We are a start-up that wants to try powered help on shoppers in a few supermarkets.
We need a robotic shopping trolley that a member of the public can use without training.

1. Build 20 a year. The first units must be with shoppers within months, and the design will change after the first trials.
2. Carry 30 kg of shopping in at least 90 litres. Small items must not fall out, and there must be somewhere to hang a bag.
3. Help with pushing and turning, as the shopper's hands ask, up to at least 1.3 m/s. Climb a 1:12 ramp fully loaded and cross door and lift sills at full pace.
4. Run for 3 hours on a charge.
5. Drive only while a hand is on the handle. Keep pace behind people walking ahead, and stop at least 200 mm short of an obstacle from full speed.
6. An emergency stop must work without software. The trolley must hold itself on the ramp, and staff must be able to roll it away with a flat battery.
7. Stay within 700 mm wide and 1,150 mm long in every position of its wheels, with the handle 950 to 1,150 mm above the floor.
8. Take 400 N on the middle of the handle, pushed, pulled or leaned on, without damage.
9. Weigh no more than 40 kg empty, so that two people can lift it into a van.
10. Work indoors and cross a car park in a shower. It will not be hosed down.
11. Look like a finished vehicle in white and black with bright trim.
12. Aim for 6,500 euros a unit, and no more than 12,000 euros of tooling in all.

The maker is a small-batch machine builder with machining, fabrication and assembly. It has the usual outside suppliers for castings, mouldings, extrusions, printed parts, pressings, finishing and electronics.

The designer's answer:

**What the ramp and the sill ask**

I budget 29 kg for the empty trolley and carry about 15 per cent on top in the loads. With 30 kg of shopping that makes about 63 kg. A 1:12 ramp then asks for 51 N of slope and 12 N of rolling, 63 N in all.

The sill is harsher. I estimate 1,800 N upward and 750 N rearward on one wheel at full pace, still to be measured. That load sizes the swivels, the rear bearings and the lower rails.

**Two driven wheels behind, two castors in front**

One driven and steered wheel would need 63 N × 0.075 m = 4.7 N·m from one gearhead, plus a steering motor. Two fixed rear wheels share the push and steer by their difference in speed.

Each has an 80 W motor and a 16:1 planetary gearhead. At 80 per cent efficiency that gives 0.25 × 16 × 0.8 = 3.2 N·m, or 85 N at the floor for both. At 3,000 rpm the 150 mm wheels run at 1.47 m/s. The drives lie in line across the trolley, with 14 mm between the encoders' backs.

A wheel straight on the gearhead's shaft would be shorter, but would put the sill load on the gearhead. Instead a jaw coupling drives a separate 12 mm shaft of C45 in two 6001 bearings, 42 mm apart. The outer one stands inside the wheel's rim, 5 mm from the middle of the tread, and carries 1,950 × 47/42 = 2.2 kN against 2.36 kN static. A turned lantern lines up gearhead and housing and covers the coupling.

**Castors that survive a sill**

The axle trails the swivel by 38 mm and lies about 80 mm under the lower bearing, so a sill gives 1,800 × 0.038 + 750 × 0.08 = 128 N·m. I estimate 6.3 kN on the lower bearing and 5.5 kN on the upper. A ball bearing of 17 × 40 mm holds about 4.75 kN, so it loses. Taper roller bearings 30203 and 30202, back to back, hold 18.6 and 14.6 kN. The kingpin is 42CrMo4, turned from quenched and tempered bar.

The swivels stand 276 mm apart, so the two wheel fairings pass each other with at least 26 mm between them.

**A frame that carries the handle**

The frame is S355 square and rectangular tube, sawn, MIG welded and powder coated. Most fixing holes are drilled after welding, so distortion doesn't move them. The sill bends a lower rail with about 296 N·m just ahead of its post. That is some 290 MPa in a 25.4 × 1.5 mm tube, which rules out S235. S355 takes it once; the weld's life over many sills must still be worked out.

At the handle, 400 N fore or aft puts 200 N × 577 mm = 115 N·m into each upright, about 80 MPa at the weakest nut hole. A 25.4 mm deep upright would also hold, but would sway about 5.5 mm. At 38.1 mm deep it sways about 2 mm.

**One mould for the basket**

A closed basket keeps small items in. Vacuum forming loses: opening to surface is about 1:4, so a 6 mm sheet would average 1.5 mm. An injection mould would break the tooling limit. I choose rotationally moulded HDPE, with 3 mm skins and a hollow wall 26 mm thick. The room inside is about 566 × 452 × 419 mm, or 105 litres after ribs and rear foot. Two turned pegs hold bags.

Six M6 standoffs pass through sleeves moulded in the floor. They take the screws' pull, while a rubber seal under each washer holds the plastic and lets it grow.

**Bodywork without big tools**

The tooling limit and the coming changes decide the rest. Seventeen covers and trim pieces, such as deck, nose, fairings, wheel covers and grips, are sintered PA12, painted, mostly with 2.5 mm walls. The flat and folded panels are ABS, laser-cut, the folded ones then bent hot. Only the two cheeks are vacuum formed, 28 mm deep with 3 degrees of draft. The front band is black polycarbonate, and the radar looks through it.

**Hands, eyes and stopping**

A twist throttle would need teaching. A fixed handle on two bar load cells doesn't: their sum sets the pace and their difference steers. Each is rated at 100 kg, so even all 400 N pushed or pulled on one end is safe. Leaning bends them sideways, which I have yet to calculate.

A ribbon switch under each grip keeps the enable line alive. About a second after the last hand lets go, the line drops without software. The stop button has two contacts: one cuts the supply of contactor, brakes and gate drivers, the other the enable line.

The motors make ordinary stops. Spring-applied brakes of 0.5 N·m hold 8 N·m at each wheel, or 213 N at the floor. Their latching levers free the trolley by hand.

A range finder under the basket's front looks 20 degrees down. At 1.5 m/s² with 0.1 s of delay, stopping takes 0.87 m, so slowing begins at a reading of 1,310 mm. That leaves 300 mm ahead of the castor fairings.

**Battery, leads and rain**

A 25.6 V, 10 Ah lithium iron phosphate pack gives 256 Wh, or 3.7 hours at a mean 70 W. It hangs low between the axles. Boards, fuses and contactor share an aluminium plate under a drip shelf. The top of the shelf's lip is turned back, so the long leads lie on a smooth bend; a plain lip would hold its cut edge against them. Long leads hang in loops below their plugs, and no cable crosses a moving joint. Both basket sensors unplug at the pedestal's front panel, so taking the basket off doesn't disturb the wiring inside.

**Order of building and service**

Frame first, then drives and castors from below, battery, board plate, pedestal panels, rear wheels and their covers. The dressed basket slides in from the front. Handle, rear wall, back panel and service cover follow. Taking off the service cover opens the electrics. The battery tray drops out downward once the service cover and the belly pan are off.

**Check against the brief**

- 20 a year, and soon: served by printed, laser-cut and bought parts. The basket mould's delivery time is still to be asked.
- 30 kg: to be load-tested. 90 litres: met, about 105. Small items: met for those thicker than about 5 mm; thinner ones can slip past the rear wall until a soft lip closes its gaps. A snap-in strainer with 3 mm slots closes each 16 mm floor drain but lets rain through. The rear wall's foot comes within about 5 mm of the floor's raised rear edge; 12 mm higher, it would leave a gap of 14 mm. Bag: met, two pegs.
- Help with pushing and turning, without training: to be tested. Speed: met, 1.47 m/s against 1.3. Ramp: met, 85 N against 63 N. Sills: to be tested; the rear bearings have only 8 per cent in hand and must grow if the load measures more, and there is no suspension. Sills above 13 mm can strike the fairings, so I need the heights of yours.
- 3 hours: to be tested; 3.7 on paper at 70 W.
- Following and the 200 mm stop: 300 mm calculated; to be tested.
- Hand on handle, emergency stop and release: provided; to be tested. Ramp hold: met, 213 N against 51 N.
- Width: met, about 628 of 700 mm. Length: met, 1,022 of 1,150 mm at most, from the castors turned forward to the roller guards. Handle: met, 1,045 mm, within 950 to 1,150.
- 400 N: to be tested. I estimate 206 MPa at the worst corner of the handle frame's welds.
- 40 kg: to be weighed; I estimate 29 to 33 kg.
- Shower: to be tested. The pedestal sheds and drains water but isn't sealed.
- Looks: met with white panels, black trim and chromed aluminium.
- Cost: not costed. Quotes must show the unit against 6,500 euros and all tooling against 12,000. Printed covers, folded sheet and the single basket mould serve it.

Other trade-offs: the closed pedestal can't nest. The anti-tip rollers stand 20 mm off the floor, 175 mm behind the axle. A 1:12 ramp asks for 175/12 = 15 mm under them, and castors on a 13 mm sill, the highest that passes under their fairings, for 175 × 13/690 = 3 mm more. A sill just before a ramp's foot asks for 15 + 13 = 28 mm, so it would still touch them and can lift the driven wheels. The rollers must go higher, with the lean recalculated, unless your stores have no such place; the sill tests include one. They land after 7 degrees and catch a knock. The handle then stands about 100 mm behind their contact; with rollers 40 mm up it would be 210 mm. Facing up the ramp it is still about 185 mm, so I don't count on them against a full lean until 400 N has been leaned on the handle there, with the basket empty. Bare rollers would reach 137 mm behind the tail, near a wide walker's feet, so each has a rounded guard that turns a shoe aside and ends 145 mm behind the tail. The panel screws clamp plastic without sleeves, so creep will slacken them; sleeves must be added before release.

No shopper may try the trolley until stopping, brakes, sills, handle and the lean on the ramp have passed their tests.

design.py (build123d, millimetres) builds the pieces and their assembly, and ends with product, the parts list, where each made piece names the folder of its shop programs. Its other words: bodies: what moves as one, the first standing still; joins: how the copies of a body hold; joints: a tree, each at 0 in the pose drawn; stops: copies that meet at the end of a range; couples: gears, screws, belts and cables; rolls: how it runs on the floor; cables: drawn only; order: each copy with the way it comes from, and how far; show: about six seconds of the product at work; along: threaded on before the wire is fixed; carries: the load of its use; yearly: how many are made in a year; spec: the ratings, loads, sizes and flows of such a product; drives: what moves each axis; tools: tool points with their payload. Part 1 of 5:

FILE: design.py
"""Robotic shopping trolley: a push-assisted trolley with two driven rear wheels and two faired castors.

x runs to the right, y to the rear and z up. The castors swivel on the line y = 0.
Body panels are built in these axes; every other piece stands about its own origin.
"""

import functools
import math

from build123d import *


UP = (Align.CENTER, Align.CENTER, Align.MIN)
DOWN = (Align.CENTER, Align.CENTER, Align.MAX)
SIDES = (-1, 1)  # left and right, seen from the front


def tan(angle):
    return math.tan(math.radians(angle))


def sin(angle):
    return math.sin(math.radians(angle))


def cos(angle):
    return math.cos(math.radians(angle))


# ---------------------------------------------------------------- axes
WHEELBASE = 690
TRACK = 512
WHEEL_D, WHEEL_W = 150, 35
AXLE_Z = WHEEL_D / 2
SWIVEL_X = 138
TRAIL = 38
CASTOR_D, CASTOR_W = 100, 32
SWING = {-1: -25, 1: 2}  # where each castor's tail points, from +x
RATIO = 16  # 3000 rpm are 1.47 m/s, a brisk walk

# ---------------------------------------------------------------- stock
PANEL_T, BELLY_T = 3, 2  # ABS sheet
TUBE, TUBE_WALL, TUBE_R = 25.4, 1.5, 2.5  # square frame tube
UPRIGHT_DEEP, THIN_WALL = 38.1, 1.2  # the wall of uprights, posts, top rails and front tube
PRINT_WALL = 2.5
GAP, RIM_GAP = 1, 6  # between neighbouring panels, and over the moulded rim
CLEAR = {3: 3.4, 3.5: 3.8, 4: 4.5, 5: 5.5, 6: 6.6, 8: 8.4, 10: 10.5}  # clearance holes
PANEL_HOLE = 5  # for M4, with room for the plastic to move against the steel
PITCH = {3: 0.5, 4: 0.7, 5: 0.8, 6: 1, 8: 1.25, 10: 1.5}
PILOT = {2.9: 2.3, 3.5: 2.7}  # holes for tapping screws in printed bosses
RIVET_NUT = {4: dict(hole=6, body=5.9, head=9, rim=1, behind=5.7, thread=4.5, neck=4.7), 6: dict(hole=9, body=8.9, head=13, rim=1.5, behind=8.2, thread=6.5, neck=7.2)}  # behind: the wall, once set
REDUCED_HEAD = dict(head=6.9, rim=0.5)
BLIND_RIVET = dict(d=3.2, hole=3.3, head=6.7, rim=0.45, crown=1.3, bulb=4.6, mandrel=2)
STANDOFF = {4: dict(long=30, stud=8, flats=7, deep=8), 6: dict(long=25, stud=12, flats=10, deep=12)}

# ---------------------------------------------------------------- basket
BASKET_FRONT, BASKET_RIM_Z, BASKET_HALF = 52, 870, 235  # the front corner of the rim
BASKET_Z = 468
BASKET_LEAN, BASKET_DRAFT, BASKET_FLARE, RIM_RISE = 2, 1.7, 4, 7.5
BASKET_WALL, BASKET_SKIN = 26, 3
BASKET_CORNER_R, BASKET_ROOM_R, BASKET_EDGE_R = 24, 10, 8
SEAL_D, SEAL_BORE, SEAL_T, SEAL_SQUEEZED = 35, 12, 2, 1.6  # under the basket's washers
FLOOR_T = RIVET_NUT[6]["rim"] + STANDOFF[6]["long"] - SEAL_SQUEEZED  # the standoffs take the screws' pull
UPRIGHT_Y = 655  # front face of the uprights
BASKET_BACK = UPRIGHT_Y + UPRIGHT_DEEP
BACK_Y = BASKET_BACK + RIVET_NUT[4]["rim"] + PANEL_T  # outer face of the back panel
MOUNT_Y = UPRIGHT_Y - RIVET_NUT[4]["rim"]  # where rear wall and board plate lie on their nuts
FLOOR_END = UPRIGHT_Y - 2 * GAP
RIB_R, RIB_HIGH, RIB_END, RIB_Y = 22, 9, 6, range(172, 600, 72)
SILL_Z = BASKET_Z + FLOOR_T + 40  # closes the floor's rear edge
SLEEVE_D, SLEEVE_R, DRAIN_X, DRAIN_Y = 16, 6, 178, 118  # moulded through both skins; the drains lie outside the pedestal
STRAINER_HEAD, STRAINER_SLOT, STRAINER_PITCH, STRAINER_LEG, STRAINER_CATCH = (20, 1.5), (7, 3), 4.5, 1.5, 3.8  # the catch: over the floor's underside
RADAR_HOLE = 40
CABLE_HOLE, CABLE_HOLE_Y = 14, 100  # under the front wall
STRIP_W, STRIP_T, STRIP_Y, STRIP_RIVETS, STRIP_SLIDE = 9, 1.52, (100, 618), 5, 2
STRIP_BREAK = 0.3  # the chamfer on the edge that a hand meets
HOOK_Y, HOOK_Z = 230, 876

# ---------------------------------------------------------------- band and badge
BAND_T, BAND_LIFT = 2, REDUCED_HEAD["rim"]
BAND_DIP_Z, BAND_TOP_Z, BAND_WING_Z, BAND_LOW_Z = 675, 711, 672, 558
BAND_LOW_X, BAND_KNEE_X, BAND_KNEE_Z, BAND_WING_X = 104, 178, 662, 204
BAND_TAIL_Y, BAND_TOP_RISE, BAND_LOW_RISE, BAND_SCREW_Y = 330, 7.5, 11, (130, 290)
BADGE_Z, BADGE_TOP_W, BADGE_LOW_W, BADGE_H, BADGE_R, BADGE_RIM, BADGE_T = 618, 80, 70, 64, 15, 4.5, 3.04

# ---------------------------------------------------------------- rear wall
WALL_TOP, WALL_R, WALL_GAP, WALL_JOINT_Z = 1017, 10, 3.5, 950
WALL_LAP, LAP_PLAY = 12, 0.3  # its back laps over the back panel
DRIP_HALF, DRIP_SHOULDER_Z, DRIP_KNEE_Z, DRIP_Z, DRIP_KICK = 210, 488, 482, 457, 20  # the back panel's foot sheds water over the service cover
SLOT_L, SLOT_H, SLOT_PITCH, SLOT_STEP, SLOT_TOP, SLOT_COUNT = 30, 8, 43, 16.5, 888, 9
SLOT_ROWS = 7
CLOTH_T = 2
WALL_KNEE_Z, WALL_APRON = 563, 35  # the foot is bent forward over the sill, and leaves 5 there
WALL_SCREW_Z, BACK_SCREW_Z, TIE_SCREW_Z, TIE_SLIDE = (600, 750), (510, 915), (580, 900), 4
SWITCH_X, SWITCH_Z, LAMP_X = 148, BACK_SCREW_Z[1], 55  # stop button and key stand beside the uprights' screws
SWITCH_HOLE, LAMP_HOLE, SWITCH_LUG = 16.2, 8.2, (2, 9, 1.6)  # the lug's width, reach and depth

# ---------------------------------------------------------------- handle
HANDLE_Y, HANDLE_Z, HANDLE_HALF = 850, 1045, 268
GRIP_ROWS = [(0, 33, -19, 27), (53, 34, -22, 27), (110, 35, -24, 26), (190, 34, -20, 24), (HANDLE_HALF, 32, -17, 21)]  # x, depth, underside, top
HANDLE_TUBE_D, HANDLE_TUBE_WALL, GRIP_BORE = 25.4, 1.6, 25.8
RIBBON_X, RIBBON_W, RIBBON_T, RIBBON_SUNK, RIBBON_PLAY = (25, 240), 14, 4, 3, 0.3  # the hold-to-run switch under each grip
RIBBON_LEAD_Z, RIBBON_CHANNEL, LID_NOTCH = -16, 2.4, 5  # its lead's way, under the handle's axis
SUPPORT_X, SUPPORT_W, SUPPORT_R, SPLAY = 256, 24, 6, 5  # at the top bar; the supports spread to the rear like the basket's sides
SUPPORT_TOE, SUPPORT_KNEE, SUPPORT_CROWN, SUPPORT_HEEL = 636, (646, 1022), (815, 1069), (HANDLE_Y + 30, 980)

# ---------------------------------------------------------------- pedestal
BODY_HALF, FLARE = 176, 4.5  # half width over the castors; each side spreads to the rear
NOSE_Y, DECK_LOW_Z, NOSE_Z = -36, 148, 155
RAMP_Y, RAMP_Z, RAMP = 85, 219, 60  # foot and slope of the pedestal's front
BODY_TOP = BASKET_Z - 2
SKIRT_Z, SKIRT_Y = 36, (135, 225)
TAIL_Y, TAIL_KNEE_Z, TAIL_NECK_Z = 753, 235, 415
SERVICE_LIP, SERVICE_TOP, SERVICE_DROP = 30, 460, 4  # the cover drops out from under the back panel's foot
WELL, WELL_Z, WELL_R, WELL_BACK_Y, WELL_WALL = (28, 74), 89, 6, 724, 2  # each brake lever lies in a well that takes a finger but no shoe
LEVER_SLOT, LEVER_SLOT_Z, GUARD_SCREW_STEP = (11, 36), 85, 48
VENT_COLUMNS, VENT_ROWS, LOUVRE_WALL, LOUVRE_RIM = 3, 4, 1.5, 6
HOOD_UP, HOOD_DOWN, HOOD_OUT = 9, 7, 9  # from the middle of a row of vents
LEAD_IN_X, LEAD_IN_Z = 60, 418  # the sensors' sockets in the centre panel
CHEEK_DEEP, CHEEK_T, CHEEK_DRAFT, CHEEK_EDGE_R, CHEEK_CORNER_R = 28, 2.4, 3, 6, 12
RECESS = 3  # of the centre panel behind the cheeks
DECK_R, SEAM_W = 6, 1.2
DECK_SHORT = 6  # of the ramp's foot: before each cheek the deck ends in a square land
NOSE_ROWS = [(0, 113, 17), (40, 113, 17), (80, 111, 16), (104, 102, 14), (124, 85, 12), (140, 62, 10), (152, 36, 7), (160, 14, 4)]  # x, length up the deck, height
NOSE_START, NOSE_SINK = 3, 1

# ---------------------------------------------------------------- wheel covers: a point on each facet, and the way it faces
FAIRING_R = 13
FAIRING_FACETS = [((0, 0, 137), (0, 0, 1)), ((0, 0, 10), (0, 0, -1)), ((-46, 0, 0), (-1, 0, 0)), ((122, 0, 0), (1, 0, 0)), ((-46, 0, 108), (-1, 0, -0.85)), ((66, 0, 10), (0.38, 0, -1)), ((-46, 0, 122), (-1, 0, 1.4)), ((122, 0, 92), (1, 0, 0.55))]
FAIRING_FLANKS = [((0, 46, 100), (0, 1, -0.1)), ((-46, 46, 102), (-0.16, 0.9, 1)), ((122, 27, 60), (1, 1.3, 0))]
COVER_R = 10
COVER_FACETS = [((313, 0, 185), (1, 0, -0.1)), ((313, 0, 200), (1, 0, 0.8)), ((0, 598, 0), (0, -1, 0)), ((0, 782, 0), (0, 1, 0)), ((0, 598, 132), (0, -0.52, -1)), ((0, 0, 50), (0, 0, -1)), ((0, 598, 195), (0, -1, 0.7)), ((0, 782, 130), (0, 1, 0.5)), ((0, 0, 290), (0, 0, 1)), ((298, 598, 132), (1, -0.4, -0.3)), ((200, 0, 0), (-1, 0, 0))]

# ---------------------------------------------------------------- sensor housing
POD_W, POD_Y, POD_LONG, POD_H, POD_R = 65, 89, 52, 47, 4
FINDER_W, FINDER_DEEP, FINDER_H, FINDER_EAR_X, FINDER_EAR_T, FINDER_Z = 38, 18, 16, 24, 2, -36
FINDER_Y, FINDER_TILT, FINDER_WINDOW = -9, 20, (38, 18)  # it looks down, to see ankles, pallets and stair edges
POD_SCREW_X, POD_SCREW_Y, POD_NOTCH = 24, 9, 12

# ---------------------------------------------------------------- frame
PLATE_Z, PLATE_T, PLATE_HALF, PLATE_FORK_X = 150.4, 6.35, 169, 96
PLATE_FRONT, PLATE_WAIST, PLATE_SHOULDER, PLATE_BACK = -26, 8, 50, 100
RAIL_IN = CHEEK_T + STANDOFF[4]["long"] + RIVET_NUT[4]["rim"] + TUBE / 2  # from the cheek's face to the rail's middle
RAIL_Z, TOP_RAIL_Z = PLATE_Z + PLATE_T + TUBE / 2, BASKET_Z - TUBE / 2
RAIL_START, POST_AT = 30, 262  # along the rails
REAR_TUBE_Y, REAR_TUBE_HALF = TAIL_Y - PANEL_T - RIVET_NUT[4]["rim"] - TUBE / 2, 198
FRONT_TUBE_Y, FRONT_TUBE_Z, FRONT_TUBE_SCREW_X = 267, TOP_RAIL_Z - 7.6, 90
TOP_BAR_Y, TOP_BAR_Z, TOP_BAR_HALF, TOP_BAR_CABLE_X = UPRIGHT_Y + UPRIGHT_DEEP / 2, 994.5, SUPPORT_X + PANEL_T / cos(SPLAY), 130
UPRIGHT_X = round(BODY_HALF + TOP_BAR_Y * tan(FLARE) - RAIL_IN / cos(FLARE), 1)
CHEEK_SCREWS = [(140, RAIL_Z), (370, RAIL_Z), (300, TOP_RAIL_Z), (590, TOP_RAIL_Z)]  # along the cheek, height
COVER_SCREWS = [(622, RAIL_Z), (704, RAIL_Z)]
COVER_TOP_SCREW, COVER_SEAT = (715, 215), 4
BASKET_SCREWS_AT, TRAY_SCREWS_AT, FOOT_SCREW_AT = (277, 422, 567), (282, 394), 50
SERVICE_SCREW_Z, SERVICE_SCREW_X = 445, 150
VENT_D = 4
CLIPS_AT, CLIP_HOLE, CLIP_OUT = (360, 460, 560), 5, 3.5  # along the top rails, for the sensors' leads
TUBE_PLUG_W, TUBE_PLUG_HEAD, TUBE_PLUG_L, TUBE_PLUG_RIB, TUBE_PLUG_GRIP = 25, 4, 13, 0.9, 0.1
DECK_PLATE_SCREW, DECK_FOOT_SCREW, DECK_REST = (0, -4), (70, 55), (100, 4)
NOSE_SCREWS = [(-65, 58), (65, 58)]  # across, and up the deck
BELLY_Z, BELLY_FRONT, BELLY_SCREW, FOOT_Y, TAB_HALF, BEND_R = 40, PLATE_WAIST - 1, (107, 84), 40, 122, 6
PAD_T, PAD_X, PAD_WINDOW = 7.94, (124, 206), (60, 48)
ARM_T, ARM_RIM, BUSH_HOLE, ARM_SCREWS = 9.53, 3, 16, [(705, 997), (772, 1004)]
ARM_PEG, ARM_PEG_D = (826, 1010), 6  # carries the support's rear end
ARM_WINDOWS = [[(715, 989), (764, 996), (764, 1010.5), (715, 1007)], [(780, 998), (815, 1002), (815, 1014), (780, 1011.5)]]

# ---------------------------------------------------------------- anti-tip rollers: they land after 7 degrees; a 1:12 ramp's foot asks for 15 under them, and castors on a 13 sill for 3 more
ROLLER_D, ROLLER_W, ROLLER_Y, ROLLER_LIFT = 50, 20, 865, 20
ROLLER_Z = ROLLER_LIFT + ROLLER_D / 2
ROLLER_SLEEVE_D, ROLLER_FLANGE, ROLLER_PLAY = 12, (18, 2), 0.5
TIP_ARM_T, TIP_ARM_END, TIP_ARM_DROP = 6.35, 10, 45  # its end's radius, and its slope
TIP_ARM_WINDOW, TIP_ARM_WINDOW_AT = (72, 8), 90  # its middle, from the roller
TIP_ARM_TAPS = (24, 44)  # for the guard's screws, from the roller
ROLLER_GUARD_X, ROLLER_GUARD_R, ROLLER_GUARD_OUT = (183.5, 235.5), 20, ROLLER_D / 2 + 8
ROLLER_GUARD_LOW, ROLLER_GUARD_FRONT, ROLLER_GUARD_END, ROLLER_GUARD_SEAT = 30, 825, 54, 3  # its end: up the arm, from the roller

# ---------------------------------------------------------------- the rear wheels' bearing unit
BEARINGS = {"6001": (12, 28, 8), "608": (8, 22, 7)}
SHAFT_D, SEAT_D, BEARING_W = BEARINGS["6001"]
HOUSING_D, HOUSING_L, FLANGE_D, FLANGE_T, SPIGOT_L, SHOULDER_D = 34, 56, 56, 8, 3, 24
PILOT_D, BOLT_CIRCLE = 32, 44  # the gearhead's face: spigot 32, four M5
SPIGOT_D, SEAT_BORE = PILOT_D - 0.1, SEAT_D + 0.01  # H7: the outer rings slide, so nothing preloads the balls
BEARING_AT = (2, 44)  # the outer one stands inside the wheel's rim, close to the middle of the tread
BEARING_END = BEARING_AT[1] + BEARING_W
CIRCLIP_D, CIRCLIP_SLOT, CIRCLIP_T, CIRCLIP_AT = 29.4, 1.3, 1.2, BEARING_END + 0.2  # DIN 472, 28
COLLAR_D, END_SCREW, END_THREAD, END_DRILL, LEAD_IN = 16.5, 4, 10, 14, 0.5  # the end thread: DIN 332-2 for a shaft of 12
RINGS = {  # outside, bore, length
    "Bearing spacer": (15.875, 12.3, BEARING_AT[1] - BEARING_AT[0] - BEARING_W),
    "Outer spacer": (SEAT_D - 0.3, SHOULDER_D, BEARING_AT[1] - BEARING_AT[0] - BEARING_W - 0.1),
    "Wheel spacer": (15.875, 12.3, 6),
    "End disc": (15.875, CLEAR[END_SCREW], 5),
    "Hub spacer": (12, 8.3, CASTOR_W - 2 * BEARINGS["608"][2]),
    "Axle spacer": (12, 8.3, 3),
}
RING_BREAK = 0.2

# ---------------------------------------------------------------- drive, along the axle from the housing's flange
DRIVE_X = 203
STEEL_T, STEEL_R = 3.04, 3
BRACKET_W, BRACKET_FOOT, BRACKET_END_R, BRACKET_STRAIGHT, BRACKET_BOLT_IN, BRACKET_BOLT_Y = 90, 34, 30, 22, 20, 35
BRACKET_WINDOW = (48, 22, 44)  # long, high, above the axle
BRACKET_NOTCH = (46, 14)  # in the foot, between its screws
BRACKET_H = PLATE_Z + PLATE_T - PAD_T - AXLE_Z
LANTERN_L, LANTERN_BORE, LANTERN_NOSE_D, LANTERN_NOSE_L, LANTERN_EDGE, LANTERN_KEYHOLE = 38, PILOT_D + 0.02, 35, 2.8, 0.3, 8  # the bore is H8
LANTERN_PLAY = 0.6  # in the brackets, which only carry it
INNER_BRACKET = -STEEL_T - LANTERN_L
GEAR_FACE = INNER_BRACKET - STEEL_T
GEAR_D, GEAR_L, GEAR_SHAFT_L, MOTOR_D, MOTOR_L, ROTOR_SHAFT_D = 56, 46, 17, 60, 72, 6
BRAKE_D, BRAKE_L, BRAKE_CIRCLE, BRAKE_DISC, BRAKE_PLATE, BRAKE_GAP, BRAKE_HUB = 46, 25, 40, 4, 2.5, 0.1, (10.5, 8)
LEVER_AT, LEVER_W, LEVER_RING_D, LEVER_L, LEVER_KNOB = 13.5, 7, 52, 56, (10, 10, 9)
LEVER_SWING, LEVER_LUG = 30, (10, 3)  # degrees from level; the lug's angle and width
ENCODER_D, ENCODER_L, ENCODER_EAR_X, ENCODER_EAR_T = 30, 9, 18.5, 2
COUPLING_D, COUPLING_HUB, COUPLING_GAP, COUPLING_AT = 30, 11, 12, -4
WHEEL_AT = TRACK / 2 - DRIVE_X
HUB_START, HUB_L, WEB_T = BEARING_END + RINGS["Wheel spacer"][2], 20, 4
HUB_END = HUB_START + HUB_L
KEY_W, KEY_L, KEY_DEEP = 4, 16, 2.5  # DIN 6885 A
KEY_AT = HUB_START + KEY_L / 2
HUB_KEY_L, HUB_KEY_DEEP, HUB_SCREW_L = 10, 1.8, 8  # DIN 6885 B; the set screw only locates the hub

# ---------------------------------------------------------------- castor
FORK_TOP, FORK_HALF, FORK_END_R, FORK_STRAIGHT, FORK_TAB, CROWN_T = 110, 30, 12, 18, 32, 4.76
TAB_PLAY, FORK_PLAY = 0.6, 0.3  # the axle's bolt draws the legs onto the spacers
FORK_GAP = CASTOR_W + 2 * RINGS["Axle spacer"][2] + FORK_PLAY
FORK_OUT = FORK_GAP / 2 + STEEL_T
FAIRING_SCREWS, FAIRING_PILOT, CROWN_EAR = [(a * 23, b * 26) for a in SIDES for b in SIDES], 10, 32.5
FAIRING_MOUTH, MOUTH_R, FAIRING_PLAY = (-35, 93, 34), 10, 1.5

# ---------------------------------------------------------------- swivel: two taper roller bearings back to back
# A sill at full speed puts up to 750 N rearward and 1800 N upward on a castor: 6.3 kN on the lower bearing and 5.5 kN on the upper.
LOWER_TAPER = dict(bore=17, outside=40, wide=13.25, cone=12, cup=11, corner=1)  # 30203, static rating 18.6 kN
UPPER_TAPER = dict(bore=15, outside=35, wide=11.75, cone=11, cup=10, corner=0.6)  # 30202, 14.6 kN
SWIVEL_SEAL = (25, LOWER_TAPER["outside"], 7)  # DIN 3760 AS
KINGPIN_FOOT_D, KINGPIN_FOOT_H, KINGPIN_THREAD, KINGPIN_THREAD_L, RELIEF_D, RELIEF_L = 31, 4, 10, 19, 8, 3
KINGPIN_FLATS, KINGPIN_FILLET, KINGPIN_RAMP, KINGPIN_TIP, KINGPIN_PLAY, SEAL_RAMP = 27, 0.8, 2, 0.7, 0.02, (22.5, 2.5)  # the seats are g6; the seal's lead-in: end diameter, length
SWIVEL_D, SWIVEL_FLANGE_D, SWIVEL_SPIGOT_D, SWIVEL_SPIGOT_L, SWIVEL_SHOULDER, SWIVEL_GRIP = 46, 63, 40, 6, (31, 5), 0.02  # the cups' seats are N7
SWIVEL_BOLT_CIRCLE, SWIVEL_BOLT_ANGLE, SWIVEL_EDGE = 53, 30, 1.5
SHIELD_D, SHIELD_T = UPPER_TAPER["outside"] - 0.8, 1.21  # keeps the grease in at the top
SET_NUT_D, SET_NUT_H, SET_NUT_PITCH, SET_THREAD_L = 24, 8.3, 1, 11.5  # GUK M15 x 1; it sets the bearings to no play
SWIVEL_LOW = FORK_TOP + KINGPIN_FOOT_H + GAP - PLATE_Z  # this and the cups' backs: from the plate's underside
KINGPIN_COLLAR = KINGPIN_FOOT_H + GAP + SWIVEL_SEAL[2] + GAP
LOWER_CUP_AT = FORK_TOP + KINGPIN_COLLAR + LOWER_TAPER["wide"] - PLATE_Z
UPPER_CUP_AT = LOWER_CUP_AT + SWIVEL_SHOULDER[1]
SHIELD_AT = UPPER_CUP_AT + UPPER_TAPER["wide"]
KINGPIN_STEP, KINGPIN_L = KINGPIN_COLLAR + LOWER_TAPER["wide"], 53.5

# ---------------------------------------------------------------- handle sensors
CELL_W, CELL_T, CELL_L, CELL_HOLES = 8, 12.7, 56, (6, -6, -26, -38)  # the holes from the handle's axis
CELL_OUT = PANEL_T + ARM_T / 2  # from the support's inner face
CELL_X = SUPPORT_X + (HANDLE_Y - TOP_BAR_Y) * tan(SPLAY) + CELL_OUT / cos(SPLAY)
HANDLE_AT = TOP_BAR_Y + (HANDLE_Y - TOP_BAR_Y + CELL_OUT * sin(SPLAY)) / cos(SPLAY)  # along the support
PLUG_D, PLUG_SHANK_D, PLUG_SHANK_L, PLUG_L, PLUG_FROM, PLUG_FLAT = 25, 21.8, 25, 23, HANDLE_HALF - 4, 6
CELL_THREAD, CELL_DRILL = 9, 12
PEG_NECK, PEG_HEAD = (9, 6), (14, 3)

# ---------------------------------------------------------------- electrics
BATTERY, BATTERY_Y = (181, 167, 77), 340
ALU_T, ALU_R = 1.9, 2
TRAY_HALF, TRAY_LIP, TRAY_LIP_W, TRAY_WINDOW, TRAY_FLOOR_WINDOW = 125, 18, 150, (110, 60), (130, 110)
TRAY_Z = BELLY_Z + BELLY_T
TRAY_H = RAIL_Z - TUBE / 2 - RIVET_NUT[4]["rim"] - TRAY_Z
TRAY_NUTS = [(side * 108, way * 60) for side in SIDES for way in SIDES]
STRAP_W, STRAP_STUD_X, STRAP_END, PAD_FOAM, PAD_SQUEEZED = 30, 108, 118, 6, 4.2
CLINCH_HOLE, STANDOFF_HOLE = 5.4, 4.2
BOARD_PLATE_Z, BOARD_PLATE_H, BOARD_PLATE_T, BOARD_PLATE_SCREW = 320, 210, 1.52, 85
BOARD_T, BOARD_LIFT, BOARD_HOLE, BOARD_HOLE_IN, BOARD_WINDOW_IN = 1.6, 8, 3.2, 5, 12
BOARDS = {"Drive board": ((130, 84), -52), "Control board": ((160, 90), 48)}  # size, and height on the board plate
FUSES_AT, CONTACTOR_AT = {"Main fuse": (-105, -70), "Logic fuse": (-105, 40), "Charge fuse": (-143, -20)}, (110, -40)
SHELF_W, SHELF_UP, LIP_UP, LIP_BACK, TIE_UP, TIE_WEB, TIE_SLOT = 324, 109, 130, 6, 121, 3, (2.6, 3.5)  # the roof over the electrics, and the lip that the long leads are tied to
TIE_BUNDLE, TIE_W, TIE_T, TIE_HEAD = 5.3, 2.5, 1, (5, 4.7, 3.6)
LONG_LEADS = {-1: ("right cell", "right grip", "range finder", "stop"), 1: ("left cell", "left grip", "radar", "key", "green lamp", "red lamp")}  # tied on either side of the boards
TIE_FROM, TIE_STEP, DRIP_LOOP, DRIP_LOOP_STEP = 90, 11, 22, 4  # each hangs in a loop under its plug, so that water drips off
PANEL_WAYS = {"red lamp": -4, "green lamp": 0, "key": 4}  # they share the panel plug; half pitches from its middle
PLUG_CLEAR, LEAD = 13, 3  # from a plug to its lead's bend; a sheathed lead of two or four cores
CHARGE_AT = (140, 70)  # on the service cover's slope
# The control board's supply has a series of its own. Plugs that fit one another's sockets do no harm there: the four-way ones all carry 5 V, and coil and grips use different ways.
CONNECTORS = {  # board, reference, kind, place on the board as seen from the rear
    "power": ("Drive board", "J1", "Power", (0, -30)), "right motor": ("Drive board", "J2", "Motor", (-36, -30)), "left motor": ("Drive board", "J3", "Motor", (36, -30)),
    "right brake": ("Drive board", "J4", "Five-way", (-46, 35)), "left brake": ("Drive board", "J5", "Five-way", (46, 35)), "link in": ("Drive board", "J6", "Ten-way", (0, 35)),
    "supply": ("Control board", "J1", "Supply", (-65, -37)), "panel": ("Control board", "J2", "Six-way", (13, 37)), "coil": ("Control board", "J3", "Three-way", (64, -37)),
    "charger": ("Control board", "J4", "Two-way", (-52, -37)), "right cell": ("Control board", "J5", "Four-way", (-63, 37)), "left cell": ("Control board", "J6", "Four-way", (63, 37)),
    "right encoder": ("Control board", "J7", "Four-way", (-28, -37)), "left encoder": ("Control board", "J8", "Four-way", (28, -37)),
    "range finder": ("Control board", "J9", "Four-way", (-34, 37)), "radar": ("Control board", "J10", "Four-way", (34, 37)), "link out": ("Control board", "J11", "Ten-way", (0, -37)),
    "stop": ("Control board", "J13", "Seven-way", (-13, 37)), "right grip": ("Control board", "J14", "Three-way", (-48.5, 37)), "left grip": ("Control board", "J15", "Three-way", (48.5, 37)),
}
SIGNAL_PITCH, SIGNAL_TOP = 2.5, 10  # JST XH
SOCKET_KINDS = {  # pin: its hole in the board; row: the pins from the body's middle; peg: a locating peg's place and hole
    "Power": dict(series="XT60", ways=2, amps=30, pitch=7.2, size=(15.5, 8.1, 16), top=24, pin=4.5, row=0),
    "Motor": dict(series="XT30", ways=2, amps=15, pitch=5, size=(10.2, 5.2, 10.5), top=16, pin=2.7, row=0),
    "Supply": dict(series="JST VH", ways=2, amps=10, pitch=3.96, size=(9.8, 9.7, 11), top=16.5, pin=1.7, row=0.35, peg=((-3.48, 3.75), 1.45)),  # shrouded, B2P-VH-FB-B with VHR-2N
    **{f"{word}-way": dict(series="JST XH", ways=ways, amps=3, pitch=SIGNAL_PITCH, size=(4.9 + (ways - 1) * SIGNAL_PITCH, 5.75, 7), top=SIGNAL_TOP, row=0.5) for word, ways in dict(Two=2, Three=3, Four=4, Five=5, Six=6, Seven=7, Ten=10).items()},
}
BUSH, RADAR = (19, 12, 1.5), (30, 24, 10)  # the bushes' bores pass a four-way plug
BATTERY_SOCKET_X, BATTERY_SOCKET_Z = (0, 55), 62
FUSE, FUSE_EAR, CONTACTOR, CONTACTOR_EAR, EAR_T, TAB_L, TAB_STEP = (18, 34, 16), 17, (30, 30, 26), 23, 3, 9, 16
STOP_DEEP, KEY_SWITCH_DEEP, LAMP_DEEP, CHARGE_DEEP = 28, 24, 18, 12
SENSOR_SOCKET = dict(hole=10.2, thread=10, pitch=0.75, face=8, tail=10)  # M8 A, 4 pins, rear mount
SENSOR_PLUG = dict(thread=8, pitch=1, reach=6.5, long=43, d=12.5)


# ================================================================ shared shapes
def faceted(facets, inset=0):
    """The block that lies behind all the facets, each moved in by inset."""
    with BuildPart() as block:
        Box(3000, 3000, 3000)
        for point, way in facets:
            split(bisect_by=Plane(point, z_dir=way).offset(-inset), keep=Keep.BOTTOM)
    return block.part


def rounded(facets, radius, inset=0):
    """The same block with all its edges rounded; with inset, the room inside a shell of that wall."""
    with BuildPart() as block:
        add(faceted(facets, radius))
        offset(amount=radius - inset, kind=Kind.ARC)
    return block.part


def both_sides(facets, axis):
    """Facets with their mirror images across x (axis 0) or y (axis 1)."""
    flip = lambda v: tuple(-c if k == axis else c for k, c in enumerate(v))
    return [*facets, *[(flip(point), flip(way)) for point, way in facets]]


def facing(point, way):
    """The place of a screw or hole: at point, with its z along way."""
    return Location(Plane(point, z_dir=way))


def mirrored(part):
    with BuildPart() as other:
        add(part)
        mirror(about=Plane.YZ, mode=Mode.REPLACE)
    return other.part


def polygon(corners, radii=0, plane=Plane.XY):
    """A closed outline; radii is one radius for all corners, or one for each."""
    radii = radii if isinstance(radii, (list, tuple)) else [radii] * len(corners)
    with BuildSketch(plane) as outline:
        with BuildLine():
            Polyline(*corners, close=True)
        make_face()
        for corner, radius in zip(corners, radii):
            if radius:
                fillet(outline.vertices().sort_by_distance(corner)[0], radius)
    return outline.sketch


def drilled(holes, depth):
    """The room that (place, diameter) holes take, from each place down to depth."""
    return [place * Solid.make_cylinder(d / 2, depth + 1, Plane((0, 0, -depth))) for place, d in holes]


def strip_section(points, thickness, radii, plane):
    """The section of a bent sheet: points are the corners of its middle line, radii the inside radii of its bends."""
    with BuildSketch(plane) as section:
        with BuildLine() as middle:
            Polyline(*points)
            for corner, radius in zip(points[1:-1], radii):
                fillet(middle.vertices().sort_by_distance(corner)[0], radius + thickness / 2)
        trace(line_width=thickness)
    return section.sketch


# ================================================================ basket
FRONT_FACE = Plane((0, BASKET_FRONT, BASKET_RIM_Z), x_dir=(1, 0, 0), z_dir=(0, -1, -tan(BASKET_LEAN)))
SIDE_FACET = ((BASKET_HALF, BASKET_FRONT, BASKET_RIM_Z), (1, -tan(BASKET_FLARE), -tan(BASKET_DRAFT)))
RIM_FACET = ((0, BASKET_FRONT, BASKET_RIM_Z), (0, -tan(RIM_RISE), 1))
BASKET_WALLS = [(FRONT_FACE.origin, FRONT_FACE.z_dir), *both_sides([SIDE_FACET], 0)]
SILL_FACET = ((0, FLOOR_END, SILL_Z), (0, 1, -tan(BASKET_LEAN)))


def basket_x(y, z):
    """Half the basket's width."""
    return BASKET_HALF + (y - BASKET_FRONT) * tan(BASKET_FLARE) + (z - BASKET_RIM_Z) * tan(BASKET_DRAFT)


def rim_z(y):
    return BASKET_RIM_Z + (y - BASKET_FRONT) * tan(RIM_RISE)


def on_front(x, z, out=0):
    """A place on the basket's front."""
    return Location(FRONT_FACE) * Pos(x, (z - BASKET_RIM_Z) / cos(BASKET_LEAN), out)


def on_side(side, y, z, out=0):
    """A place on the basket's side; z points outward."""
    way = Vector(side * SIDE_FACET[1][0], *SIDE_FACET[1][1:]).normalized()
    return facing(Vector(side * basket_x(y, z), y, z) + way * out, way)


def tub(inset, floor_z, radius, rear=None):
    """The basket's front, sides and floor as a block that runs on upward, and to the rear unless that facet closes it."""
    with BuildPart() as block:
        add(faceted([*BASKET_WALLS, ((0, 0, floor_z - inset), (0, 0, -1)), rear or ((0, BASKET_BACK + 100, 0), (0, 1, 0)), ((0, 0, WALL_TOP + 100), (0, 0, 1))], inset))
        open_ends = [*block.faces().sort_by(Axis.Z)[-1].edges(), *([] if rear else block.faces().sort_by(Axis.Y)[-1].edges())]
        fillet([edge for edge in block.edges() if edge not in open_ends], radius)
    return block.part


@functools.cache
def basket_core():
    """The basket less its edge radius all round."""
    r = BASKET_EDGE_R
    with BuildPart() as core:
        add(tub(r, BASKET_Z + r, BASKET_CORNER_R - r))
        add(tub(BASKET_WALL - r, BASKET_Z + FLOOR_T - r, BASKET_ROOM_R + r, SILL_FACET), mode=Mode.SUBTRACT)
        add(tub(BASKET_WALL - r, SILL_Z - r, BASKET_ROOM_R + r), mode=Mode.SUBTRACT)
        split(bisect_by=Plane(RIM_FACET[0], z_dir=RIM_FACET[1]).offset(-r), keep=Keep.BOTTOM)
        split(bisect_by=Plane.XZ.offset(r - BASKET_BACK), keep=Keep.TOP)
        with Locations((0, FLOOR_END - r, BASKET_Z)):  # floor and sill stop short of the uprights
            Box(2 * (UPRIGHT_X + TUBE / 2 + 2 + r), BASKET_BACK, SILL_Z - BASKET_Z, align=(Align.CENTER, Align.MIN, Align.MIN), mode=Mode.SUBTRACT)
        fillet(core.edges().filter_by(Axis.Z).filter_by_position(Axis.Y, FLOOR_END - r - 1, FLOOR_END - r + 1), r + 1)
    return core.part


@functools.cache
def basket_body(inset=0):
    """The basket as one solid; with inset, the hollow in its walls."""
    with BuildPart() as body:
        add(basket_core())
        offset(amount=BASKET_EDGE_R - inset, kind=Kind.ARC)
        with BuildPart() as ribs:  # across the floor
            for y in RIB_Y:
                half = basket_x(y, BASKET_Z + FLOOR_T) - BASKET_WALL - BASKET_ROOM_R - RIB_END
                with Locations((0, y, BASKET_Z + FLOOR_T + RIB_HIGH - RIB_R)):
                    Cylinder(RIB_R - inset, 2 * (half - inset), rotation=(0, 90, 0))
            chamfer(ribs.edges().filter_by(GeomType.CIRCLE), RIB_HIGH + 1 - inset * (2 - math.sqrt(2)))
            split(bisect_by=Plane.XY.offset(BASKET_Z + FLOOR_T - inset - 1))
        add(drilled([(place * Pos(0, 0, FLOOR_T), SLEEVE_D + 2 * inset) for place in FLOOR_SLEEVES], FLOOR_T + 1), mode=Mode.SUBTRACT)  # they also tie the skins together
        fillet(body.edges(Select.LAST).filter_by(GeomType.CIRCLE).filter_by(lambda edge: edge.is_closed), SLEEVE_R - inset)
    return body.part


def rim_strip_place(side):
    """The middle of a rim strip; x runs along the rim."""
    ends = [Vector(side * (basket_x(y, rim_z(y) - BASKET_EDGE_R) - BASKET_WALL / 2), y, rim_z(y)) for y in STRIP_Y]
    return Location(Plane((ends[0] + ends[1]) / 2, x_dir=ends[1] - ends[0], z_dir=RIM_FACET[1]))


def band_z(y):
    """The middle of the band along the basket's side."""
    return (BAND_TOP_Z + BAND_WING_Z + (y - BASKET_FRONT) * (tan(BAND_TOP_RISE) + tan(BAND_LOW_RISE))) / 2


def on_cheek(side, along=0, z=0, out=0):
    """A place on a cheek's face; z points outward."""
    return Location(Plane((side * BODY_HALF, 0, 0), x_dir=(sin(FLARE), side * cos(FLARE), 0), z_dir=(side * cos(FLARE), -sin(FLARE), 0))) * Pos(side * along, z, out)


def on_rail(side, along, z, way=1):
    """A place over the middle line of a rail; z points up, or down."""
    return facing(on_cheek(side, along, z, -RAIL_IN).position, (0, 0, way))


STRIP_L = STRIP_Y[1] - STRIP_Y[0]
STRIP_HOLES = [(k / (STRIP_RIVETS - 1) - 0.5) * (STRIP_L - 30) for k in range(STRIP_RIVETS)]
STRIP_SEATS = [rim_strip_place(side) * Pos(x, 0, 0) for side in SIDES for x in STRIP_HOLES]
BAND_SEATS = [on_side(side, y, band_z(y)) for side in SIDES for y in BAND_SCREW_Y]
PEG_SEATS = [on_side(side, HOOK_Y, HOOK_Z, -BASKET_WALL) * Rot(180, 0, 0) for side in SIDES]
BASKET_SEATS = [on_rail(side, along, BASKET_Z) for side in SIDES for along in BASKET_SCREWS_AT]
TIE_SEATS = [facing((side * (basket_x(BASKET_BACK, z) - BASKET_WALL / 2), BASKET_BACK, z), (0, 1, 0)) for side in SIDES for z in TIE_SCREW_Z]
POD_PLACE = Pos(0, POD_Y + POD_LONG / 2, BASKET_Z)
FINDER_SEAT = Pos(0, FINDER_Y, FINDER_Z) * Rot(FINDER_TILT, 0, 0)
POD_SEATS = [POD_PLACE * facing((side * POD_SCREW_X, POD_SCREW_Y, 0), (0, 0, -1)) for side in SIDES]
FLOOR_SLEEVES = [*BASKET_SEATS, *[Pos(side * DRAIN_X, DRAIN_Y, BASKET_Z) for side in SIDES]]
BASKET_HOLES = [
    (on_front(0, BADGE_Z), RADAR_HOLE),
    (facing((0, CABLE_HOLE_Y, BASKET_Z), (0, 0, -1)), CABLE_HOLE),
    *[(seat, BLIND_RIVET["hole"]) for seat in STRIP_SEATS],
    *[(seat, RIVET_NUT[4]["hole"]) for seat in BAND_SEATS + PEG_SEATS + POD_SEATS + TIE_SEATS],
]


def make_basket():
    with BuildPart() as basket:
        add(basket_body())
        add(basket_body(BASKET_SKIN), mode=Mode.SUBTRACT)
        add(drilled(BASKET_HOLES, BASKET_SKIN + 2), mode=Mode.SUBTRACT)
    return basket.part


def make_band():
    """Wraps the basket's front and both corners; the radar looks through it."""
    reach = BASKET_HALF + 50
    half = [(0, BAND_DIP_Z), (BAND_WING_X, BAND_TOP_Z), (BAND_WING_X, BAND_WING_Z), (BAND_KNEE_X, BAND_KNEE_Z), (BAND_LOW_X, BAND_LOW_Z)]
    radii = [0, 0, 0, 30, 14]
    front_y = lambda z: on_front(0, z, BAND_LIFT).position.Y
    tail = lambda z, rise, y: (y, z + (y - front_y(z)) * tan(rise))
    with BuildPart() as keep:
        extrude(polygon(half + [(-x, z) for x, z in half[:0:-1]], radii + radii[:0:-1], Plane.XZ), amount=BAND_TAIL_Y, dir=(0, 1, 0))
        wing = [tail(BAND_TOP_Z, BAND_TOP_RISE, 0), tail(BAND_TOP_Z, BAND_TOP_RISE, BAND_TAIL_Y), tail(BAND_WING_Z, BAND_LOW_RISE, BAND_TAIL_Y - 25), tail(BAND_WING_Z, BAND_LOW_RISE, 0)]
        for side in SIDES:
            extrude(polygon(wing, [0, 2, 6, 0], Plane.YZ.offset(side * BAND_WING_X)), amount=reach, dir=(side, 0, 0))
    with BuildPart() as band:
        add(tub(-BAND_LIFT - BAND_T, BASKET_Z, BASKET_CORNER_R + BAND_LIFT + BAND_T))
        add(tub(-BAND_LIFT, BASKET_Z, BASKET_CORNER_R + BAND_LIFT), mode=Mode.SUBTRACT)
        add(keep.part, mode=Mode.INTERSECT)
        add(drilled([(seat * Pos(0, 0, BAND_LIFT + BAND_T), CLEAR[4]) for seat in BAND_SEATS], BAND_T + 1), mode=Mode.SUBTRACT)
    return band.part


def make_badge():
    corners = [(-BADGE_LOW_W / 2, -BADGE_H / 2), (BADGE_LOW_W / 2, -BADGE_H / 2), (BADGE_TOP_W / 2, BADGE_H / 2), (-BADGE_TOP_W / 2, BADGE_H / 2)]
    with BuildPart() as badge:
        with BuildSketch():
            add(polygon(corners, BADGE_R))
            offset(amount=-BADGE_RIM, mode=Mode.SUBTRACT)
        extrude(amount=BADGE_T)
    return badge.part


def make_basket_seal():
    with BuildPart() as seal:
        Cylinder(SEAL_D / 2, SEAL_T, align=UP)
        Hole(SEAL_BORE / 2)
    return seal.part


def make_drain_strainer():
    """Lies flush in a drain's mouth, its top on z = 0; four legs snap out at the sleeve's lower end."""
    r, (head, rim), catch = SLEEVE_D / 2, STRAINER_HEAD, STRAINER_CATCH - FLOOR_T
    with BuildPart() as strainer:
        add(turned([(0, 0), (head / 2, 0), (head / 2, -rim), (r, -rim), (r, catch), (r + 0.4, catch), (r - 0.5, catch - 2.5), (r - STRAINER_LEG, catch - 2.5), (r - STRAINER_LEG, -PRINT_WALL), (0, -PRINT_WALL)]))
        with BuildSketch():
            with GridLocations(0, STRAINER_PITCH, 1, 3):
                SlotOverall(*STRAINER_SLOT)
        extrude(amount=-PRINT_WALL, mode=Mode.SUBTRACT)
        with Locations((0, 0, -SLEEVE_D / 2)):
            Box(SLEEVE_D + 2, 2, FLOOR_T, align=DOWN, mode=Mode.SUBTRACT)
            Box(2, SLEEVE_D + 2, FLOOR_T, align=DOWN, mode=Mode.SUBTRACT)
    return strainer.part


def make_rim_strip():
    """Fast in the middle; the slots let the rim grow and shrink under it."""
    with BuildPart() as strip:
        with BuildSketch():
            SlotOverall(STRIP_L, STRIP_W)
            Circle(BLIND_RIVET["hole"] / 2, mode=Mode.SUBTRACT)
            with Locations(*[(x, 0) for x in STRIP_HOLES if x]):
                SlotCenterToCenter(STRIP_SLIDE, BLIND_RIVET["hole"], mode=Mode.SUBTRACT)
        extrude(amount=STRIP_T)
        chamfer(strip.faces().sort_by(Axis.Z)[-1].outer_wire().edges(), STRIP_BREAK)
    return strip.part


def make_bag_peg():
    with BuildPart() as peg:
        Cylinder(PEG_NECK[0] / 2, PEG_NECK[1], align=UP)
        with Locations((0, 0, PEG_NECK[1])):
            Cylinder(PEG_HEAD[0] / 2, PEG_HEAD[1], align=UP)
        chamfer(peg.edges().filter_by(lambda edge: edge.geom_type == GeomType.CIRCLE and edge.radius > PEG_NECK[0] / 2 + 1), LEAD_IN)
        Hole(CLEAR[4] / 2)
    return peg.part


def make_sensor_housing():
    """The dark block under the basket; its open top lies on z = 0."""
    ears = [FINDER_SEAT * Pos(side * FINDER_EAR_X, 0, FINDER_H - FINDER_EAR_T) for side in SIDES]
    posts = [(side * POD_SCREW_X, POD_SCREW_Y) for side in SIDES]
    with BuildPart() as housing:
        Box(POD_W, POD_LONG, POD_H, align=DOWN)
        fillet(housing.edges().filter_by(Axis.Z) + housing.edges().group_by(Axis.Z)[0], POD_R)
        offset(amount=-PRINT_WALL, openings=housing.faces().sort_by(Axis.Z)[-1])
        with BuildPart():
            with Locations(*ears):
                Cylinder(4, POD_H, align=DOWN)
                Cylinder(PILOT[2.9] / 2, 10, align=DOWN, mode=Mode.SUBTRACT)
            split(bisect_by=Plane.XY.offset(PRINT_WALL / 2 - POD_H))
        with Locations(*posts):
            Cylinder(7, POD_H - PRINT_WALL / 2, align=DOWN)
            Cylinder(CLEAR[4] / 2, POD_H, align=DOWN, mode=Mode.SUBTRACT)
            Cylinder(RIVET_NUT[4]["head"] / 2 + 0.5, RIVET_NUT[4]["rim"], align=DOWN, mode=Mode.SUBTRACT)
            with Locations((0, 0, -COVER_SEAT)):
                Cylinder(4.5, POD_H, align=DOWN, mode=Mode.SUBTRACT)
        with BuildSketch(Plane(FINDER_SEAT * Pos(0, -FINDER_DEEP / 2, FINDER_H / 2) * Rot(90, 0, 0))):  # the range finder's window
            RectangleRounded(*FINDER_WINDOW, 4)
        extrude(amount=FINDER_DEEP, mode=Mode.SUBTRACT)
        with BuildSketch(Plane.XZ.offset(-POD_LONG / 2)):  # both sensors' leads leave under the floor
            SlotOverall(2 * POD_NOTCH, POD_NOTCH, rotation=90)
        extrude(amount=PRINT_WALL, mode=Mode.SUBTRACT)
    return housing.part


# ================================================================ rear wall
WALL_SEATS = [facing((side * UPRIGHT_X, MOUNT_Y - PANEL_T, z), (0, -1, 0)) for side in SIDES for z in WALL_SCREW_Z]
BACK_SEATS = [facing((side * UPRIGHT_X, BACK_Y, z), (0, 1, 0)) for side in SIDES for z in BACK_SCREW_Z] + [seat * Pos(0, 0, BACK_Y - BASKET_BACK) for seat in TIE_SEATS]
STOP_PLACE, RED_PLACE, GREEN_PLACE, KEY_PLACE = [Location(Plane((x, BACK_Y, SWITCH_Z), x_dir=(-1, 0, 0), z_dir=(0, 1, 0))) for x in (SWITCH_X, LAMP_X, -LAMP_X, -SWITCH_X)]
CLOTH_Z, CLOTH_H = SLOT_TOP - (SLOT_ROWS - 1) * SLOT_STEP / 2, (SLOT_ROWS + 1) * SLOT_STEP


def make_rear_wall():
    """The slotted face of the rear wall, bent over the top bar and the back panel's edge; its foot sheds water into the basket."""
    front, back, foot = MOUNT_Y - PANEL_T / 2, BACK_Y + LAP_PLAY + PANEL_T / 2, (MOUNT_Y - PANEL_T / 2 - WALL_APRON, WALL_KNEE_Z - WALL_APRON)
    half = lambda y, z: basket_x(y, z) - BASKET_WALL - WALL_GAP
    edge = [(half(*foot), foot[1] - PANEL_T), (half(*foot), SILL_Z + WALL_R), (half(UPRIGHT_Y, WALL_SCREW_Z[0]), WALL_SCREW_Z[0]), (half(UPRIGHT_Y, WALL_JOINT_Z), WALL_JOINT_Z), (half(UPRIGHT_Y, WALL_JOINT_Z), WALL_TOP + 1)]
    with BuildPart() as wall:
        extrude(strip_section([foot, (front, WALL_KNEE_Z), (front, WALL_TOP - PANEL_T / 2), (back, WALL_TOP - PANEL_T / 2), (back, WALL_JOINT_Z - WALL_LAP)], PANEL_T, [WALL_R] * 3, Plane.YZ), amount=SUPPORT_X, both=True)
        extrude(polygon(edge + [(-x, z) for x, z in edge[::-1]], 0, Plane.XZ), amount=TAIL_Y, dir=(0, 1, 0), mode=Mode.INTERSECT)
        with BuildSketch(Plane.XZ.offset(-MOUNT_Y)):
            for row in range(SLOT_ROWS):
                with Locations((0, SLOT_TOP - row * SLOT_STEP)):
                    with GridLocations(SLOT_PITCH, 0, SLOT_COUNT - row % 2, 1):
                        SlotOverall(SLOT_L, SLOT_H)
        extrude(amount=PANEL_T, mode=Mode.SUBTRACT)
        add(drilled([(seat, PANEL_HOLE) for seat in WALL_SEATS], PANEL_T), mode=Mode.SUBTRACT)
    return wall.part


def make_slot_cloth():
    with BuildPart() as cloth:
        with BuildSketch():
            RectangleRounded(2 * UPRIGHT_X - TUBE - 2, CLOTH_H, 3)
        extrude(amount=CLOTH_T)
    return cloth.part

def make_back_panel():
    """Closes the rear wall and ties the basket's sides to the uprights; its foot is a drip edge."""
    middle = BACK_Y - PANEL_T / 2
    line = [(middle + (DRIP_KNEE_Z - DRIP_Z) * tan(DRIP_KICK), DRIP_Z), (middle, DRIP_KNEE_Z), (middle, WALL_JOINT_Z)]
    edge = [(DRIP_HALF, DRIP_Z - PANEL_T), (DRIP_HALF, DRIP_SHOULDER_Z), *[(basket_x(BASKET_BACK, z) - 4, z) for z in (DRIP_SHOULDER_Z, WALL_JOINT_Z)]]
    radii = [0, 3, 10, 4]
    with BuildPart() as panel:
        extrude(strip_section(line, PANEL_T, [BEND_R], Plane.YZ), amount=TRACK, both=True)
        extrude(polygon(edge + [(-x, z) for x, z in edge[::-1]], radii + radii[::-1], Plane.XZ), amount=TAIL_Y, dir=(0, 1, 0), mode=Mode.INTERSECT)
        fillet(panel.faces().sort_by(Axis.Z)[0].edges().sort_by(SortBy.LENGTH)[:2], 10)
        add(drilled([*[(seat, PANEL_HOLE) for seat in BACK_SEATS[: -len(TIE_SEATS)]], *[(place, SWITCH_HOLE) for place in (STOP_PLACE, KEY_PLACE)], *[(place, LAMP_HOLE) for place in (RED_PLACE, GREEN_PLACE)]], PANEL_T), mode=Mode.SUBTRACT)
        with BuildSketch(Plane.XZ.offset(-BACK_Y)):
            with Locations(*[(seat.position.X, seat.position.Z) for seat in TIE_SEATS]):
                SlotCenterToCenter(TIE_SLIDE, CLEAR[4], rotation=90)
            with Locations(*[(side * SWITCH_X, SWITCH_Z) for side in SIDES]):  # a notch keeps each switch from turning
                Rectangle(SWITCH_LUG[0] + 0.2, SWITCH_LUG[1] + 0.2, align=(Align.CENTER, Align.MIN))
        extrude(amount=PANEL_T, mode=Mode.SUBTRACT)
    return panel.part


# ================================================================ handle: supports, lids and arms are drawn unsplayed, their inner face on x = 0
SUPPORT_OUTLINE = [(SUPPORT_TOE, rim_z(SUPPORT_TOE) + RIM_GAP), (BACK_Y, rim_z(BACK_Y) + RIM_GAP), SUPPORT_HEEL, (SUPPORT_HEEL[0], SUPPORT_CROWN[1]), SUPPORT_CROWN, SUPPORT_KNEE]
SUPPORT_RADII = [8, 60, 18, 22, 45, 30]
PLUG_SLOT = PLUG_D + 3
PLUG_SEAT = Pos(0, 0, CELL_X - PLUG_FROM) * Rot(0, -SPLAY, 0)
SUPPORTS = [Pos(side * SUPPORT_X, TOP_BAR_Y, 0) * Rot(0, 0, -side * SPLAY) * Pos(0, -TOP_BAR_Y, 0) for side in SIDES]


def under_grip(thick, play=0):
    """A strip that follows the grip's underside, sunk in it."""
    with BuildPart() as strip:
        with BuildSketch(Plane.XZ):
            with BuildLine():
                floor, face = [Spline(*[(x, low + RIBBON_SUNK - down) for x, deep, low, high in GRIP_ROWS]) for down in (0, thick)]
                Line(floor @ 0, face @ 0)
                Line(floor @ 1, face @ 1)
            make_face()
            with Locations((sum(RIBBON_X) / 2, 0)):
                Rectangle(RIBBON_X[1] - RIBBON_X[0] + 2 * play, HANDLE_HALF, mode=Mode.INTERSECT)
        extrude(amount=RIBBON_W / 2 + play, both=True)
    return strip.part


def make_grip():
    """One half of the handle, fullest under the hand."""
    with BuildPart() as grip:
        for x, deep, low, high in GRIP_ROWS:
            with BuildSketch(Plane.YZ.offset(x)):
                with Locations((0, (low + high) / 2)):
                    Ellipse(deep / 2, (high - low) / 2, rotation=0)
        loft()
        with BuildSketch(Plane.YZ):
            Circle(GRIP_BORE / 2)
        extrude(amount=HANDLE_HALF, mode=Mode.SUBTRACT)
        add(under_grip(2 * RIBBON_T, RIBBON_PLAY), mode=Mode.SUBTRACT)  # the switch's bed and its lead's channel
        with Locations((RIBBON_X[1], 0, RIBBON_LEAD_Z + RIBBON_CHANNEL / 2)):
            Box(HANDLE_HALF, RIBBON_CHANNEL, GRIP_BORE, align=(Align.MIN, Align.CENTER, Align.MAX), mode=Mode.SUBTRACT)
    return grip.part


def make_handle_tube():
    with BuildPart() as tube:
        with BuildSketch(Plane.YZ):
            Circle(HANDLE_TUBE_D / 2)
            Circle(HANDLE_TUBE_D / 2 - HANDLE_TUBE_WALL, mode=Mode.SUBTRACT)
        extrude(amount=PLUG_FROM, both=True)
    return tube.part


def make_handle_plug():
    """Its shoulder lies on z = 0; the load cell is screwed to the flat at +x, which is skewed by the splay."""
    with BuildPart() as plug:
        Cylinder(PLUG_D / 2, PLUG_L, align=UP)
        Cylinder(PLUG_SHANK_D / 2, PLUG_SHANK_L, align=DOWN)
        chamfer(plug.edges().group_by(Axis.Z)[0] + plug.edges().group_by(Axis.Z)[-1], LEAD_IN)
        with Locations(PLUG_SEAT * Pos(PLUG_FLAT, 0, -ARM_T / 2)):
            Box(PLUG_D, PLUG_D, PLUG_L, align=(Align.MIN, Align.CENTER, Align.MIN), mode=Mode.SUBTRACT)
        add(drilled([(PLUG_SEAT * facing((PLUG_FLAT, y, 0), (1, 0, 0)), 4) for y in CELL_HOLES[:2]], CELL_DRILL), mode=Mode.SUBTRACT)
    return plug.part


def support_body(inset=0):
    """A handle support as a solid; with inset, the room in it."""
    with BuildPart() as body:
        with BuildSketch(Plane.YZ.offset(PANEL_T)):
            add(polygon(SUPPORT_OUTLINE, SUPPORT_RADII))
            if inset:
                offset(amount=-inset)
        extrude(amount=SUPPORT_W - PANEL_T - inset)
        fillet(body.faces().sort_by(Axis.X)[-1].edges(), SUPPORT_R - inset)
    return body.part


def make_right_handle_support():
    """The white post that hides the handle's arm and load cell; it is open toward its lid."""
    seat = PANEL_T + ARM_T
    with BuildPart() as support:
        add(support_body())
        add(support_body(PRINT_WALL), mode=Mode.SUBTRACT)
        with BuildSketch(Plane.YZ.offset(seat)):
            with Locations(*ARM_SCREWS, ARM_PEG):
                Circle(4.5)
        extrude(amount=SUPPORT_W - seat - 1)
        with BuildSketch(Plane.YZ.offset(seat)):
            with Locations(ARM_PEG):
                Circle(ARM_PEG_D / 2)
        extrude(amount=-ARM_PEG_D)
        chamfer(support.edges(Select.LAST).sort_by(Axis.X)[0], LEAD_IN)
        add(drilled([(facing((seat, y, z), (-1, 0, 0)), PILOT[2.9]) for y, z in ARM_SCREWS], 8), mode=Mode.SUBTRACT)
        with Locations((0, SUPPORT_HEEL[0] - 0.2, HANDLE_Z - 5)):  # a tongue closes the lid's slot
            Box(PANEL_T + 1, PRINT_WALL - 0.5, PLUG_SLOT - 12, align=(Align.MIN, Align.MAX, Align.CENTER))
    return support.part


def make_left_handle_support():
    return mirrored(make_right_handle_support())


def make_support_lid():
    with BuildPart() as lid:
        with BuildSketch(Plane.YZ):
            add(polygon(SUPPORT_OUTLINE, SUPPORT_RADII))
            with Locations((TOP_BAR_Y, TOP_BAR_Z + TUBE / 2 + 3)):
                RectangleRounded(UPRIGHT_DEEP + 6, 100, 3, align=(Align.CENTER, Align.MAX), mode=Mode.SUBTRACT)
            with Locations((HANDLE_AT - PLUG_SLOT / 2, HANDLE_Z)):
                SlotOverall(100, PLUG_SLOT, align=(Align.MIN, Align.CENTER), mode=Mode.SUBTRACT)
            with Locations((HANDLE_AT, HANDLE_Z + RIBBON_LEAD_Z + LID_NOTCH / 2)):
                SlotCenterToCenter(LID_NOTCH, LID_NOTCH, rotation=90, mode=Mode.SUBTRACT)
            with Locations(*ARM_SCREWS):
                Circle(CLEAR[3] / 2, mode=Mode.SUBTRACT)
        extrude(amount=PANEL_T)
    return lid.part


# ================================================================ pedestal
def ramp_y(z, behind=0):
    """The pedestal's front at that height."""
    return RAMP_Y + (z - RAMP_Z) / tan(RAMP) + behind / sin(RAMP)


def body_facets(inset=0):
    return both_sides([((BODY_HALF - inset / cos(FLARE), 0, 0), (1, -tan(FLARE), 0))], 0)


DECK_FACE = Plane((0, NOSE_Y, NOSE_Z), x_dir=(1, 0, 0), z_dir=(0, NOSE_Z - RAMP_Z, RAMP_Y - NOSE_Y))
DECK_LONG = (RAMP_Y - NOSE_Y) / DECK_FACE.y_dir.Y  # up its slope, to the ramp's foot
CHEEK_OUTLINE = [(ramp_y(DECK_LOW_Z), DECK_LOW_Z), (SKIRT_Y[0], DECK_LOW_Z), (SKIRT_Y[1], SKIRT_Z), (TAIL_Y, SKIRT_Z), (TAIL_Y, TAIL_KNEE_Z), (BACK_Y, TAIL_NECK_Z), (BACK_Y, BODY_TOP), (ramp_y(BODY_TOP), BODY_TOP)]
AXLE_AT, AXLE_HOLE = WHEELBASE / cos(FLARE), HOUSING_D + 6
CHEEK_HOLES = [*[(at, PANEL_HOLE) for at in CHEEK_SCREWS + COVER_SCREWS], (COVER_TOP_SCREW, CLEAR[4]), ((AXLE_AT, AXLE_Z), AXLE_HOLE)]


def cheek_body(inset=0):
    """A cheek as a solid, x along it and y up, its face on z = 0; with inset, the tool that it is formed over."""
    corners = [((y - CHEEK_DEEP * sin(FLARE)) / cos(FLARE), z) for y, z in CHEEK_OUTLINE]
    with BuildPart() as body:
        with BuildSketch(Plane.XY.offset(-CHEEK_DEEP)):
            add(polygon(corners, CHEEK_CORNER_R))
            if inset:
                offset(amount=-inset / cos(CHEEK_DRAFT))
        extrude(amount=CHEEK_DEEP - inset, taper=CHEEK_DRAFT)
        fillet(body.faces().sort_by(Axis.Z)[-1].edges(), CHEEK_EDGE_R - inset)
    return body.part


@functools.cache
def make_right_cheek():
    with BuildPart() as cheek:
        add(cheek_body())
        add(cheek_body(CHEEK_T), mode=Mode.SUBTRACT)
        add(drilled([(Pos(*at), d) for at, d in CHEEK_HOLES], CHEEK_T + 1), mode=Mode.SUBTRACT)
    return cheek.part
